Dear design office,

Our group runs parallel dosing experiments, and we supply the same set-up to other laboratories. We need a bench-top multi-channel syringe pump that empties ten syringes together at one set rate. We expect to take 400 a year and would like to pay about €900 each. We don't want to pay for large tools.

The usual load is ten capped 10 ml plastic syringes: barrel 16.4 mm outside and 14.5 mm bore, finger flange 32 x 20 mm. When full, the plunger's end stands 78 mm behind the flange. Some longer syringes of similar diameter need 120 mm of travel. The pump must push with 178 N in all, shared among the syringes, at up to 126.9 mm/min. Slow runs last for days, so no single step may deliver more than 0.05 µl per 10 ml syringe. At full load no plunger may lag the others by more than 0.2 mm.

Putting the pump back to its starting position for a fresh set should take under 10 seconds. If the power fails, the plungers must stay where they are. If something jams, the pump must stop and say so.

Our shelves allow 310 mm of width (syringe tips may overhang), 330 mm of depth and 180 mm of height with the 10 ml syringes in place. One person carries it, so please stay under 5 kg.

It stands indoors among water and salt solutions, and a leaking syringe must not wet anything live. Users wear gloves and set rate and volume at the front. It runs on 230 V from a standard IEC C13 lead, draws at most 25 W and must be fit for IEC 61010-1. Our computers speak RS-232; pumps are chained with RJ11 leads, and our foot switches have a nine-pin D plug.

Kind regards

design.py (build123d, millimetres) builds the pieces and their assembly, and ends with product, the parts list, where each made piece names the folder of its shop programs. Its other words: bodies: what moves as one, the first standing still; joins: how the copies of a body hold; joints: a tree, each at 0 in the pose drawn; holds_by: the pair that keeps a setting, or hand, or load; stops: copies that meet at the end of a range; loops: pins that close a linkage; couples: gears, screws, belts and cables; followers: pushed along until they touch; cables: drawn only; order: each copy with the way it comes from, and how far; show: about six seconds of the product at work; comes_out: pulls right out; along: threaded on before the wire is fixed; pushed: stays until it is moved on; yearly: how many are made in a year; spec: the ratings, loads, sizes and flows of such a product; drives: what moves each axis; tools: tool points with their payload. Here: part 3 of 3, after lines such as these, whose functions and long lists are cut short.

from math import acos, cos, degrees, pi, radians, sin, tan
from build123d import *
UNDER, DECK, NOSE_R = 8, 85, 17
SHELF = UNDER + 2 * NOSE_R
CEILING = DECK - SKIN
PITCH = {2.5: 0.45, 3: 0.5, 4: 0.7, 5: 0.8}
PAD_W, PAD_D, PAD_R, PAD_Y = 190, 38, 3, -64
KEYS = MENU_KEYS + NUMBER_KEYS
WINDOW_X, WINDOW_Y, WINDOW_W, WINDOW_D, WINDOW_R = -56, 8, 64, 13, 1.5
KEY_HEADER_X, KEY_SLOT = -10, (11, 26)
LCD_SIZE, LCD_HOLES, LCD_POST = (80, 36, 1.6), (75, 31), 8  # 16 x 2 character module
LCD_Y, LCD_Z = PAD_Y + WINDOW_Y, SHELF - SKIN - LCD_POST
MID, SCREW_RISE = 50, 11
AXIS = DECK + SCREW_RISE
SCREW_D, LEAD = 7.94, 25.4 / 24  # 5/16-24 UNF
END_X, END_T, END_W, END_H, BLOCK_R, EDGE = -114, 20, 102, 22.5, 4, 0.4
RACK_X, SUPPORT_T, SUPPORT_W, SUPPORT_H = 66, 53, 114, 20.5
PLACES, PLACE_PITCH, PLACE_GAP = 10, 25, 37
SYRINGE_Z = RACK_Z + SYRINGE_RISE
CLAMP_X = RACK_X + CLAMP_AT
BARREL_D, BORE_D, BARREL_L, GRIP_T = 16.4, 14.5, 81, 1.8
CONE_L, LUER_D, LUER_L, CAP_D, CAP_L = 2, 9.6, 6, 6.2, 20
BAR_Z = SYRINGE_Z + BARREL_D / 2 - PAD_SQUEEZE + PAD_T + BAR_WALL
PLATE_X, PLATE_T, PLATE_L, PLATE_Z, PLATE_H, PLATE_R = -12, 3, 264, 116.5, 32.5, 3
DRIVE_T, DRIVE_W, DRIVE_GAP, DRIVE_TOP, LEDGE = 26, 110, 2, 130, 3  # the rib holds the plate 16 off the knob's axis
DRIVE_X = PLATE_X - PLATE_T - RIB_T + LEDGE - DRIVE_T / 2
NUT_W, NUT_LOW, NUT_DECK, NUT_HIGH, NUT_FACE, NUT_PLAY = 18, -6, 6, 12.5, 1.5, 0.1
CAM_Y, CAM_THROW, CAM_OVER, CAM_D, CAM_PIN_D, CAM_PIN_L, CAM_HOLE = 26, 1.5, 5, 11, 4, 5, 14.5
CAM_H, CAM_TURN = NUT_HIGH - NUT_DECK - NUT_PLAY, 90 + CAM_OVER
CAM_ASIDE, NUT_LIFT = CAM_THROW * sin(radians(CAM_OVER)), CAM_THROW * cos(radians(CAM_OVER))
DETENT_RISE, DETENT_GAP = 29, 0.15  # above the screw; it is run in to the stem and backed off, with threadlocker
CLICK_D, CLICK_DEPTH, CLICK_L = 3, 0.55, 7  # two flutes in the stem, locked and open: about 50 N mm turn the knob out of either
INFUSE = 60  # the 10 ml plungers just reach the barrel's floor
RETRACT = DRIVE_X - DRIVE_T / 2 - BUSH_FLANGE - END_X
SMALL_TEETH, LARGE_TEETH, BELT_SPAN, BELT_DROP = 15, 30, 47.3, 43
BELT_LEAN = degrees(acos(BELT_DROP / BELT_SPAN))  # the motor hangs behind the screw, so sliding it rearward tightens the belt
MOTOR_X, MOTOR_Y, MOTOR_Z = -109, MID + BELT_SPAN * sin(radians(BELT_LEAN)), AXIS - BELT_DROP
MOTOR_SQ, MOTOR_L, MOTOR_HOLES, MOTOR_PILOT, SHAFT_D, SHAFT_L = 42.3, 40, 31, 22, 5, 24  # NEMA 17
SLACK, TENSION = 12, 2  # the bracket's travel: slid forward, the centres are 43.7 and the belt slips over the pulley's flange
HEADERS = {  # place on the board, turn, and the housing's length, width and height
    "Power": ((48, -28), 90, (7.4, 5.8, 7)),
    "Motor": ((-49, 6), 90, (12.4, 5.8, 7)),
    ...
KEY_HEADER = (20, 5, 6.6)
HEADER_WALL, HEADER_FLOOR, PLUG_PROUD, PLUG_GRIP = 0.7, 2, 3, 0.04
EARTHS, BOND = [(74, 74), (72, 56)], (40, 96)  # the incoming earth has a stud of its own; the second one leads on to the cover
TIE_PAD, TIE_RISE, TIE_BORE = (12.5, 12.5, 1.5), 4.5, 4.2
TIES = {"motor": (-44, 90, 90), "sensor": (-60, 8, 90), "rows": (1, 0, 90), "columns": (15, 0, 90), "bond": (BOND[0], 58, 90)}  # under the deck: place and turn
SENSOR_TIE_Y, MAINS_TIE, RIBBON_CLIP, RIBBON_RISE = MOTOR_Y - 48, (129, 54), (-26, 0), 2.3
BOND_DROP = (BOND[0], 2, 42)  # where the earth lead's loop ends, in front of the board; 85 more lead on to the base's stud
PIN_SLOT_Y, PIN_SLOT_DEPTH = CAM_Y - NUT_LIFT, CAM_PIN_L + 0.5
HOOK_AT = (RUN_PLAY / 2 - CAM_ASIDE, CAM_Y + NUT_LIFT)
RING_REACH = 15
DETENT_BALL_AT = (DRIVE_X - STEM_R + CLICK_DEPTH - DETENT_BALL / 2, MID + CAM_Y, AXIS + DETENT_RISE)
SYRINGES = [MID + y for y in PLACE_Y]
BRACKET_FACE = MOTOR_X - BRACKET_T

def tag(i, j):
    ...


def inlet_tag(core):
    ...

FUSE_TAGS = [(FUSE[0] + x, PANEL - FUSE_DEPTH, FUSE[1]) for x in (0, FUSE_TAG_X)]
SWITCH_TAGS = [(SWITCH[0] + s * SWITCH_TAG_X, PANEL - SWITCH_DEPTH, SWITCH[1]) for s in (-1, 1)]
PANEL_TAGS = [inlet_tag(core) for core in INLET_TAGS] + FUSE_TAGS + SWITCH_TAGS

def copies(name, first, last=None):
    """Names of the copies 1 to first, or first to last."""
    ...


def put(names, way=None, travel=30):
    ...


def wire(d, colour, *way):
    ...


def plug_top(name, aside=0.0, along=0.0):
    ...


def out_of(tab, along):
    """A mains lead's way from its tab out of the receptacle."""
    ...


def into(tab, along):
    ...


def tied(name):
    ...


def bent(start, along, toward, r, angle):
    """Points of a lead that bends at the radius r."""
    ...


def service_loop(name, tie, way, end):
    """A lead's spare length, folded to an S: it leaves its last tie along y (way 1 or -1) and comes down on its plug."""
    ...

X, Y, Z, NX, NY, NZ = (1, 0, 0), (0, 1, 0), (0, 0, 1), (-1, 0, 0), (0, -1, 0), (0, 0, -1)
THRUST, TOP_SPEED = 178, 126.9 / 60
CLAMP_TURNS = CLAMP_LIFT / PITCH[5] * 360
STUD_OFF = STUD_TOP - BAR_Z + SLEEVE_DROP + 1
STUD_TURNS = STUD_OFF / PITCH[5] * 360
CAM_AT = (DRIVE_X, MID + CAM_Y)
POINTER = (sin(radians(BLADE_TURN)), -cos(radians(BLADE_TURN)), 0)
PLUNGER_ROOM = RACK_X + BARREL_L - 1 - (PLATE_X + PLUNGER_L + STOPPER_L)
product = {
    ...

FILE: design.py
    "joints": [
        {"name": "pusher", "type": "slide", "on": "frame", "moves": "pusher", "at": [DRIVE_X, MID, AXIS], "axis": X, "range": [-RETRACT, INFUSE]},
        {"name": "screw", "type": "hinge", "on": "frame", "moves": "screw", "at": [END_X, MID, AXIS], "axis": X},
        {"name": "rotor", "type": "hinge", "on": "frame", "moves": "rotor", "at": [MOTOR_X, MOTOR_Y, MOTOR_Z], "axis": X},
        # The knob clicks in at both ends and stays open while the pusher is slid; if crests meet as it shuts, a nudge of the pusher lines the threads up
        {"name": "release knob", "type": "hinge", "on": "pusher", "moves": "release knob", "at": [*CAM_AT, DRIVE_TOP], "axis": NZ, "range": [0, CAM_TURN],
         "holds_by": ["Detent ball-1", "Release cam-1"]},
        {"name": "detent", "type": "slide", "on": "pusher", "moves": "detent", "at": list(DETENT_BALL_AT), "axis": NX, "range": [0, CLICK_DEPTH + DETENT_GAP]},
        {"name": "half nut", "type": "slide", "on": "pusher", "moves": "half nut", "at": [*CAM_AT, AXIS], "axis": Y, "range": [NUT_LIFT - CAM_THROW, NUT_LIFT]},
        {"name": "front half nut", "type": "slide", "on": "pusher", "moves": "front half nut", "at": [*CAM_AT, AXIS], "axis": NY, "range": [NUT_LIFT - CAM_THROW, NUT_LIFT]},
        # Without these syringes, knob and bar go 15 mm lower, down to 1 ml barrels. The bar hangs on the sleeve's collar and can swivel when lifted
        {"name": "clamp knob", "type": "screw", "on": "frame", "moves": "clamp knob", "at": [CLAMP_X, MID, BAR_Z], "axis": Z, "pitch": PITCH[5], "range": [0, STUD_TURNS], "comes_out": True},
        {"name": "clamp bar", "type": "slide", "on": "frame", "moves": "clamp bar", "at": [CLAMP_X, MID, BAR_Z], "axis": Z, "range": [-0.1, STUD_OFF], "comes_out": True},
        # A plunger ends on the barrel's floor, and comes out backward once the plate is out of its way
        *[{"name": f"plunger {k}", "type": "slide", "on": "frame", "moves": f"plunger {k}", "at": [RACK_X, y, SYRINGE_Z], "axis": X, "range": [0, PLUNGER_ROOM], "comes_out": True}
          for k, y in enumerate(SYRINGES, 1)],
    ],
    "stops": [
        {"joint": "pusher", "at": INFUSE, "between": ["Rod bush-3", "Stop collar-1"]},
        {"joint": "pusher", "at": -RETRACT, "between": ["Rod bush-1", "End block-1"]},
        {"joint": "release knob", "at": 0, "between": ["Release cam-1", "Front half nut-1"]},
        {"joint": "release knob", "at": CAM_TURN, "between": ["Half nut-1", "Drive block-1"]},  # open, both halves lie against the ends of their pocket
    ],
    "loops": [
        {"between": ["half nut", "release knob"], "type": "slot", "at": [DRIVE_X + CAM_ASIDE, MID + PIN_SLOT_Y, AXIS + NUT_DECK - CAM_PIN_L / 2], "axis": Z, "along": X},
        {"between": ["front half nut", "release knob"], "type": "slot", "at": [DRIVE_X - CAM_ASIDE, MID + HOOK_AT[1], AXIS + NUT_HIGH - CAM_H / 2], "axis": Z, "along": X},
    ],
    "couples": [
        # The motor drives the screw and the screw the pusher; with the nut released the screw stands still while the pusher is slid
        *[{"follows": "screw", "drive": "pusher", "ratio": -360 / LEAD, "between": ["Lead screw-1", half]} for half in ("Half nut-1", "Front half nut-1")],
        {"follows": "rotor", "drive": "screw", "between": ["Motor pulley-1", "Screw pulley-1"], "belt": "Belt-1", "ratio": LARGE_TEETH / SMALL_TEETH},
    ],
    "followers": [
        # The plate only pushes; a plunger's seal keeps it where it was left when the plate goes back
        *[{"joint": f"plunger {k}", "between": [f"Plunger-{k}", "Pusher plate-1"], "toward": -1} for k in range(1, PLACES + 1)],
        {"joint": "clamp bar", "between": ["Clamp bar-1", "Clamp sleeve-1", "Clamp knob-1"], "pushed": True},
        {"joint": "detent", "between": ["Detent ball-1", "Release cam-1"], "toward": -1},
    ],
    # Screw, nuts, cam and rods are greased (PTFE grease NLGI 2, friction 0.15 at most). 178 N and 58 N of friction in the bushes ask 0.19 N m of the screw and 0.10 N m of the motor.
    # At its set current the motor gives 0.167 N m and stalls at about 290 N (440 N with friction 0.1, which the pieces bear). The screw locks itself (2.7 against 6.6 degrees), so there is no brake.
    "drives": [{"joint": "pusher", "by": ["Motor-1", "Motor shaft-1"], "rated": THRUST, "peak": 290, "speed": TOP_SPEED}],
    "tools": [{"on": "Pusher plate-1", "at": [PLATE_X, MID, SYRINGE_Z], "payload_kg": 18}],  # 18 kgf of thrust along the screw, not a weight that it carries
    # Mains, 230 V 0.11 A: inlet L - fuse - switch - primary - inlet N, in 0.5 mm2; the earth goes to the base's first stud, and a lead joins its second to the cover's.
    # 15 V AC 1.6 A: secondary - power plug - rectifier. 20 V 1 A: reservoir - chopper driver - motor plug - both motor phases, 0.92 A peak.
    # 5 V 0.3 A: step-down converter - processor, RS-232, buzzer; display plug - display; sensor plug - stall sensor; keypad plug - key matrix.
    # There is no brake, fan or emergency stop: the run/stop key disables the driver, and the mains switch cuts all rails.
    # The cover's leads are tied under the deck, and go on in service loops: the base comes straight out and lies flat beside the cover, which stands on its left side, with all leads slack.
    # Closed, the loops lie folded over the board, each in its own lane; the motor's bracket keeps them from belt and disc.
    "cables": [
        wire(2, "brown", *out_of(inlet_tag("L"), NY), ((101, 65, 37), (-1, -0.8, 1.2)), ((86, 56, 50), (-1, 0, 0.6)), *into(FUSE_TAGS[0], Y)),
        wire(2, "brown", *out_of(FUSE_TAGS[1], NY), ((95, 58, 58), X), *into(SWITCH_TAGS[0], Y)),
        wire(2, "brown", *out_of(SWITCH_TAGS[1], NY), ((126, 74, 34), (0.3, -0.4, -1)), ((MAINS_TIE[0] + 1, MAINS_TIE[1], UNDER + TIE_RISE), NY), ((133, 34, 36), (0, -0.3, 1)),
             ((134, 26, 62), (0, -0.2, 1)), ((126, 24, 71), NX), *into(tag(1, 1), NZ)),
        wire(2, "blue", *out_of(inlet_tag("N"), NY), ((106, 69, 20), (1, 0, -0.3)), ((121, 67, 14), (1, -0.6, -0.2)), ((MAINS_TIE[0] - 1, MAINS_TIE[1], UNDER + TIE_RISE), NY),
             ((130, 22, 32), (0.1, -0.6, 1)), ((134, 8, 62), (0, -0.2, 1)), ((126, 6, 71), NX), *into(tag(1, -1), NZ)),
        wire(2, "green", *out_of(inlet_tag("E"), NY), ((107, 61, 26), (0.6, -0.4, -1)), ((103, 62, 11), (-1, 0.3, -0.3)), ((88.1, 68.9, UNDER + 1.5), (-0.94, 0.34, 0))),
        wire(2, "green", ((BOND[0], BOND[1] - RING_REACH, CEILING - 2.5), NY), *service_loop("bond", tied("bond"), -1, BOND_DROP), ((54, 2, 18), (1, 0, -0.6)),
             ((EARTHS[1][0], 18, UNDER + 1.5), Y), ((EARTHS[1][0], EARTHS[1][1] - RING_REACH, UNDER + 1.5), Y)),
        wire(1.8, "yellow", (tag(-1, -1), Z), ((71, 11, 63), (-1, 0.8, 0)), (plug_top("Power", -1.25), NZ)),
        wire(1.8, "yellow", (tag(-1, 1), Z), ((71, 28, 63), (-1, 0.5, 0)), (plug_top("Power", 1.25), NZ)),
        wire(3.5, "grey", *bent((MOTOR_X + MOTOR_L - 5, MOTOR_Y + MOTOR_SQ / 2 + 2, MOTOR_Z), Y, (0.8, 0, 0.6), 14, 90), ((-48, 102, 76), (0.6, -0.8, 0.6)),
             *service_loop("motor", tied("motor"), -1, plug_top("Motor"))),
        wire(2.5, "grey", ((BRACKET_FACE - 9, MOTOR_Y - 21, MOTOR_Z), NY), ((BRACKET_FACE - TIE_RISE, SENSOR_TIE_Y, MOTOR_Z), NY), ((-105, -3, 57), (1, -0.3, 0.4)), ((-75, -8, 75), (1, 0, 0.4)),
             *service_loop("sensor", tied("sensor"), 1, plug_top("Sensor"))),
        wire(1, "grey", ((WINDOW_X - 12, LCD_Y + LCD_HOLES[1] / 2, LCD_Z - LCD_SIZE[2] - 2.5), NZ), ((-60, -29, 20), (0.6, 1, 0)), ((-36, -18, 50), (0.4, 0.2, 1)),
             ((RIBBON_CLIP[0], RIBBON_CLIP[1] - 7, CEILING - RIBBON_RISE), Y), *service_loop("display", (RIBBON_CLIP[0], RIBBON_CLIP[1] + 7, CEILING - RIBBON_RISE), 1, plug_top("Display"))),
        *[wire(2.5, "grey", ((KEY_HEADER_X, PAD_Y - s, SHELF - KEY_HEADER[2] - PLUG_PROUD), NZ), ((s - 6, -45, 18), Y), ((s + 4, -18, 46), (0, 0.2, 1)),
               *service_loop(name, tied(name), 1, plug_top("Keypad", along=s)))
          for name, s in (("rows", -4), ("columns", 4))],
    ],
    # The motor goes in with its bracket slid forward; the belt is slipped on, the bracket drawn back and its two screws tightened.
    # The base is fitted out flat on the bench beside the cover; the cover's leads are plugged in there from above, and folded in as the case is closed.
    "order": [
        {"group": "pusher", "steps": [
            put("Drive block-1"), put(copies("Rod bush", 2), NX, 15), put(copies("Rod bush", 3, 4), X, 15),
            put("Release cam-1", NZ, 60), put("Release knob-1", Z, 15), put("Knob screw-1", POINTER, 10), put(["Detent-1", "Detent ball-1"], NX, 15),
            put("Half nut-1", NX, 25), put("Front half nut-1", NX, 25), put("Nut plate-1", NX, 10), put(copies("Nut plate screw", 2), NX, 12)]},
        {"group": "support", "steps": [put("Support block-1"), put("Screw bush-1", NX, 15), put("Slide dowel-2", NZ, 10)]},
        {"group": "spindle", "steps": [put("Lead screw-1"), put(["Bearing outer ring-1", "Bearing inner ring-1"], NX, 20)]},
        {"group": "slide", "steps": [
            put("End block-1"), put("Slide dowel-1", NZ, 10), put("@spindle", X, 25), put(copies("Guide rod", 2), X, 20), put(copies("Rod screw", 2), NZ, 12),
            put("@pusher", X, 150), put("Stop collar-1", X, 40), put("Collar screw-1", NY, 10), put("@support", X, 30), put(copies("Rod screw", 3, 4), NZ, 12),
            *[{"put": names, "path": [[reach, 0, 0], [0, 0, -20]]} for names, reach in ((["Thrust bearing seat-1", "Thrust bearing race-1"], 14), (["Thrust washer-1"], 10), (["Thrust nut-1"], 8))],
            put("Screw pulley-1", NX, 15), put("Hub screw-1", NZ, 12), put("Belt-1", NX, 10), put("End plate-1", NX, 10), put(copies("End plate screw", 2), NX, 10)]},
        {"group": "motor", "steps": [
            put("Motor bracket-1"), put(copies("Sensor nut", 2), X, 10), put(["Motor-1", "Motor shaft-1"], X, 30), put(copies("Motor screw", 4), NX, 30),
            put("Stall disc-1", NX, 30), put("Hub screw-3", NZ, 25), put("Motor pulley-1", NX, 20), put("Hub screw-2", NZ, 25),
            put("Stall sensor-1", NY, 40), put(copies("Sensor screw", 2), NX, 30), put("Tie mount-6", NX, 30)]},
        {"group": "keypad", "steps": [put("Key board-1"), put("Key board header-1", NZ, 10), put(copies("Snap dome", len(KEYS)), Z, 5)]},
        put("Cover-1"), put("Left side-1", NX, 10), put("Right side-1", X, 10), put(copies("Display post", 4) + ["Bonding stud-1"], NZ, 80),
        {"put": copies("Lip nut", 4), "path": [[0, 0, 4], [0, 20, 0], [0, 0, -20]]},
        {"put": ["@slide"], "path": [[0, 0, 2], [0, -BELT_SPAN * sin(radians(BELT_LEAN)), BELT_DROP], [0, 0, 20]]}, put(copies("Lock washer", 6, 9), NZ, 80), put(copies("Support screw", 4), NZ, 80),
        {"put": ["@motor"], "path": [[0, -SLACK, 0], [10, 0, 0], [0, 0, -85]]}, put(copies("Bracket washer", 2), NZ, 80), put(copies("End block screw", 2), NZ, 80),
        put(copies("Tie mount", len(TIES)) + ["Ribbon clip-1"], NZ, 80),
        put("@keypad", Z, 15), put("Lens-1", Z, 10), put("Key spacer-1", Z, 10), put("Overlay-1", Z, 10), put("Key board plug-1", NZ, 40),
        put("Display-1", NZ, 40), put(copies("Display screw", 4), NZ, 40), put("Ring terminal-3", NZ, 80), put("Lock washer-3", NZ, 80), put("Earth nut-3", NZ, 80),
        {"group": "board", "steps": [
            put("Main board-1"), put([f"{name} header-1" for name in HEADERS] + copies("Serial jack", 2) + ["TTL socket-1"], Z, 15)]},
        {"group": "base", "steps": [
            put("Base-1"), put(copies("Floor nut", 2), Z, 10), put(copies("Floor nut", 3, 4) + copies("Standoff", 4) + copies("Earth stud", 2), NZ, 15), put(copies("Panel nut", 5), NY, 10),
            put("Mains inlet-1", Y, 30), put(copies("Inlet screw", 2), Y, 12), put("Fuse holder-1", Y, 40), put("Fuse holder nut-1", NY, 40), put("Mains switch-1", Y, 20),
            *[put(f"{name}-{k}", Z, 12) for k in (1, 2) for name in ("Ring terminal", "Lock washer", "Earth nut")],
            {"put": ["@board"], "path": [[0, -10, 0], [0, 0, 80]]}, put(copies("Board screw", 4), Z, 15), put(copies("Jack screw", 2), Y, 10),
            put("Transformer-1", Z, 80), put(copies("Lock washer", 4, 5), Z, 50), put(copies("Transformer screw", 2), Z, 50), put("Tie mount-7", Z, 10),
            put(copies("Receptacle", len(PANEL_TAGS)), NY, 10), put(copies("Receptacle", 8, 9), Z, 10), put([f"{name} plug-1" for name in HEADERS], Z, 15)]},
        put("@base", NZ, 85), put(copies("Lip screw", 2), NZ, 12), put(copies("Rear screw", 3), Y, 10), put(copies("Foot", 4), NZ, 10), put(copies("Foot screw", 4), NZ, 15),
        put("Pusher rib-1", X, 15), put("Pusher plate-1", Z, 40), put(copies("Plate screw", 3), X, 20), put("Rack-1", Z, 50), put(copies("Rack screw", 4), Z, 30), put("Clamp stud-1", Z, 40),
        *[put([f"{part}-{k}" for part in ("Barrel", "Plunger", "Stopper", "Tip cap")], Z, 45) for k in range(1, PLACES + 1)],
        {"group": "clamp", "steps": [put("Clamp bar-1"), put(copies("Clamp pad", 2), NZ, 15), put("Clamp sleeve-1", NZ, 30), put("Clamp knob-1", Z, 15)]}, put("@clamp", Z, 45),
    ],
    "show": [
        {"move": {"pusher": INFUSE}, "seconds": 3, "steady": True},
        {"move": {"release knob": CAM_TURN}, "seconds": 0.5},
        {"move": {"pusher": -60}, "seconds": 1.4},
        {"move": {"release knob": 0}, "seconds": 0.3},
        {"move": {"clamp knob": CLAMP_TURNS / 2}, "seconds": 1.2},
    ],
    "spec": {
        "grams": 4300, "volts": 230, "watts": 25, "mates": [["Motor bracket-1", "NEMA 17"]],
        "work": [{"drive": "rotor", "by": "motor", "out": "pusher", "travel": 120, "newtons": THRUST, "rated": 167}],
        "flows": [{"of": "water", "bar": 1, "in": [RACK_X + BARREL_L / 2, SYRINGES[0], SYRINGE_Z], "out": [RACK_X + BARREL_L + CONE_L + 7, SYRINGES[0], SYRINGE_Z], "bore": 1.5}],
        "loads": [{"joint": "pusher", "newtons": THRUST}, {"on": "Pusher plate-1", "newtons": THRUST, "way": NX, "at": [PLATE_X, MID, SYRINGE_Z]}],
    },
}
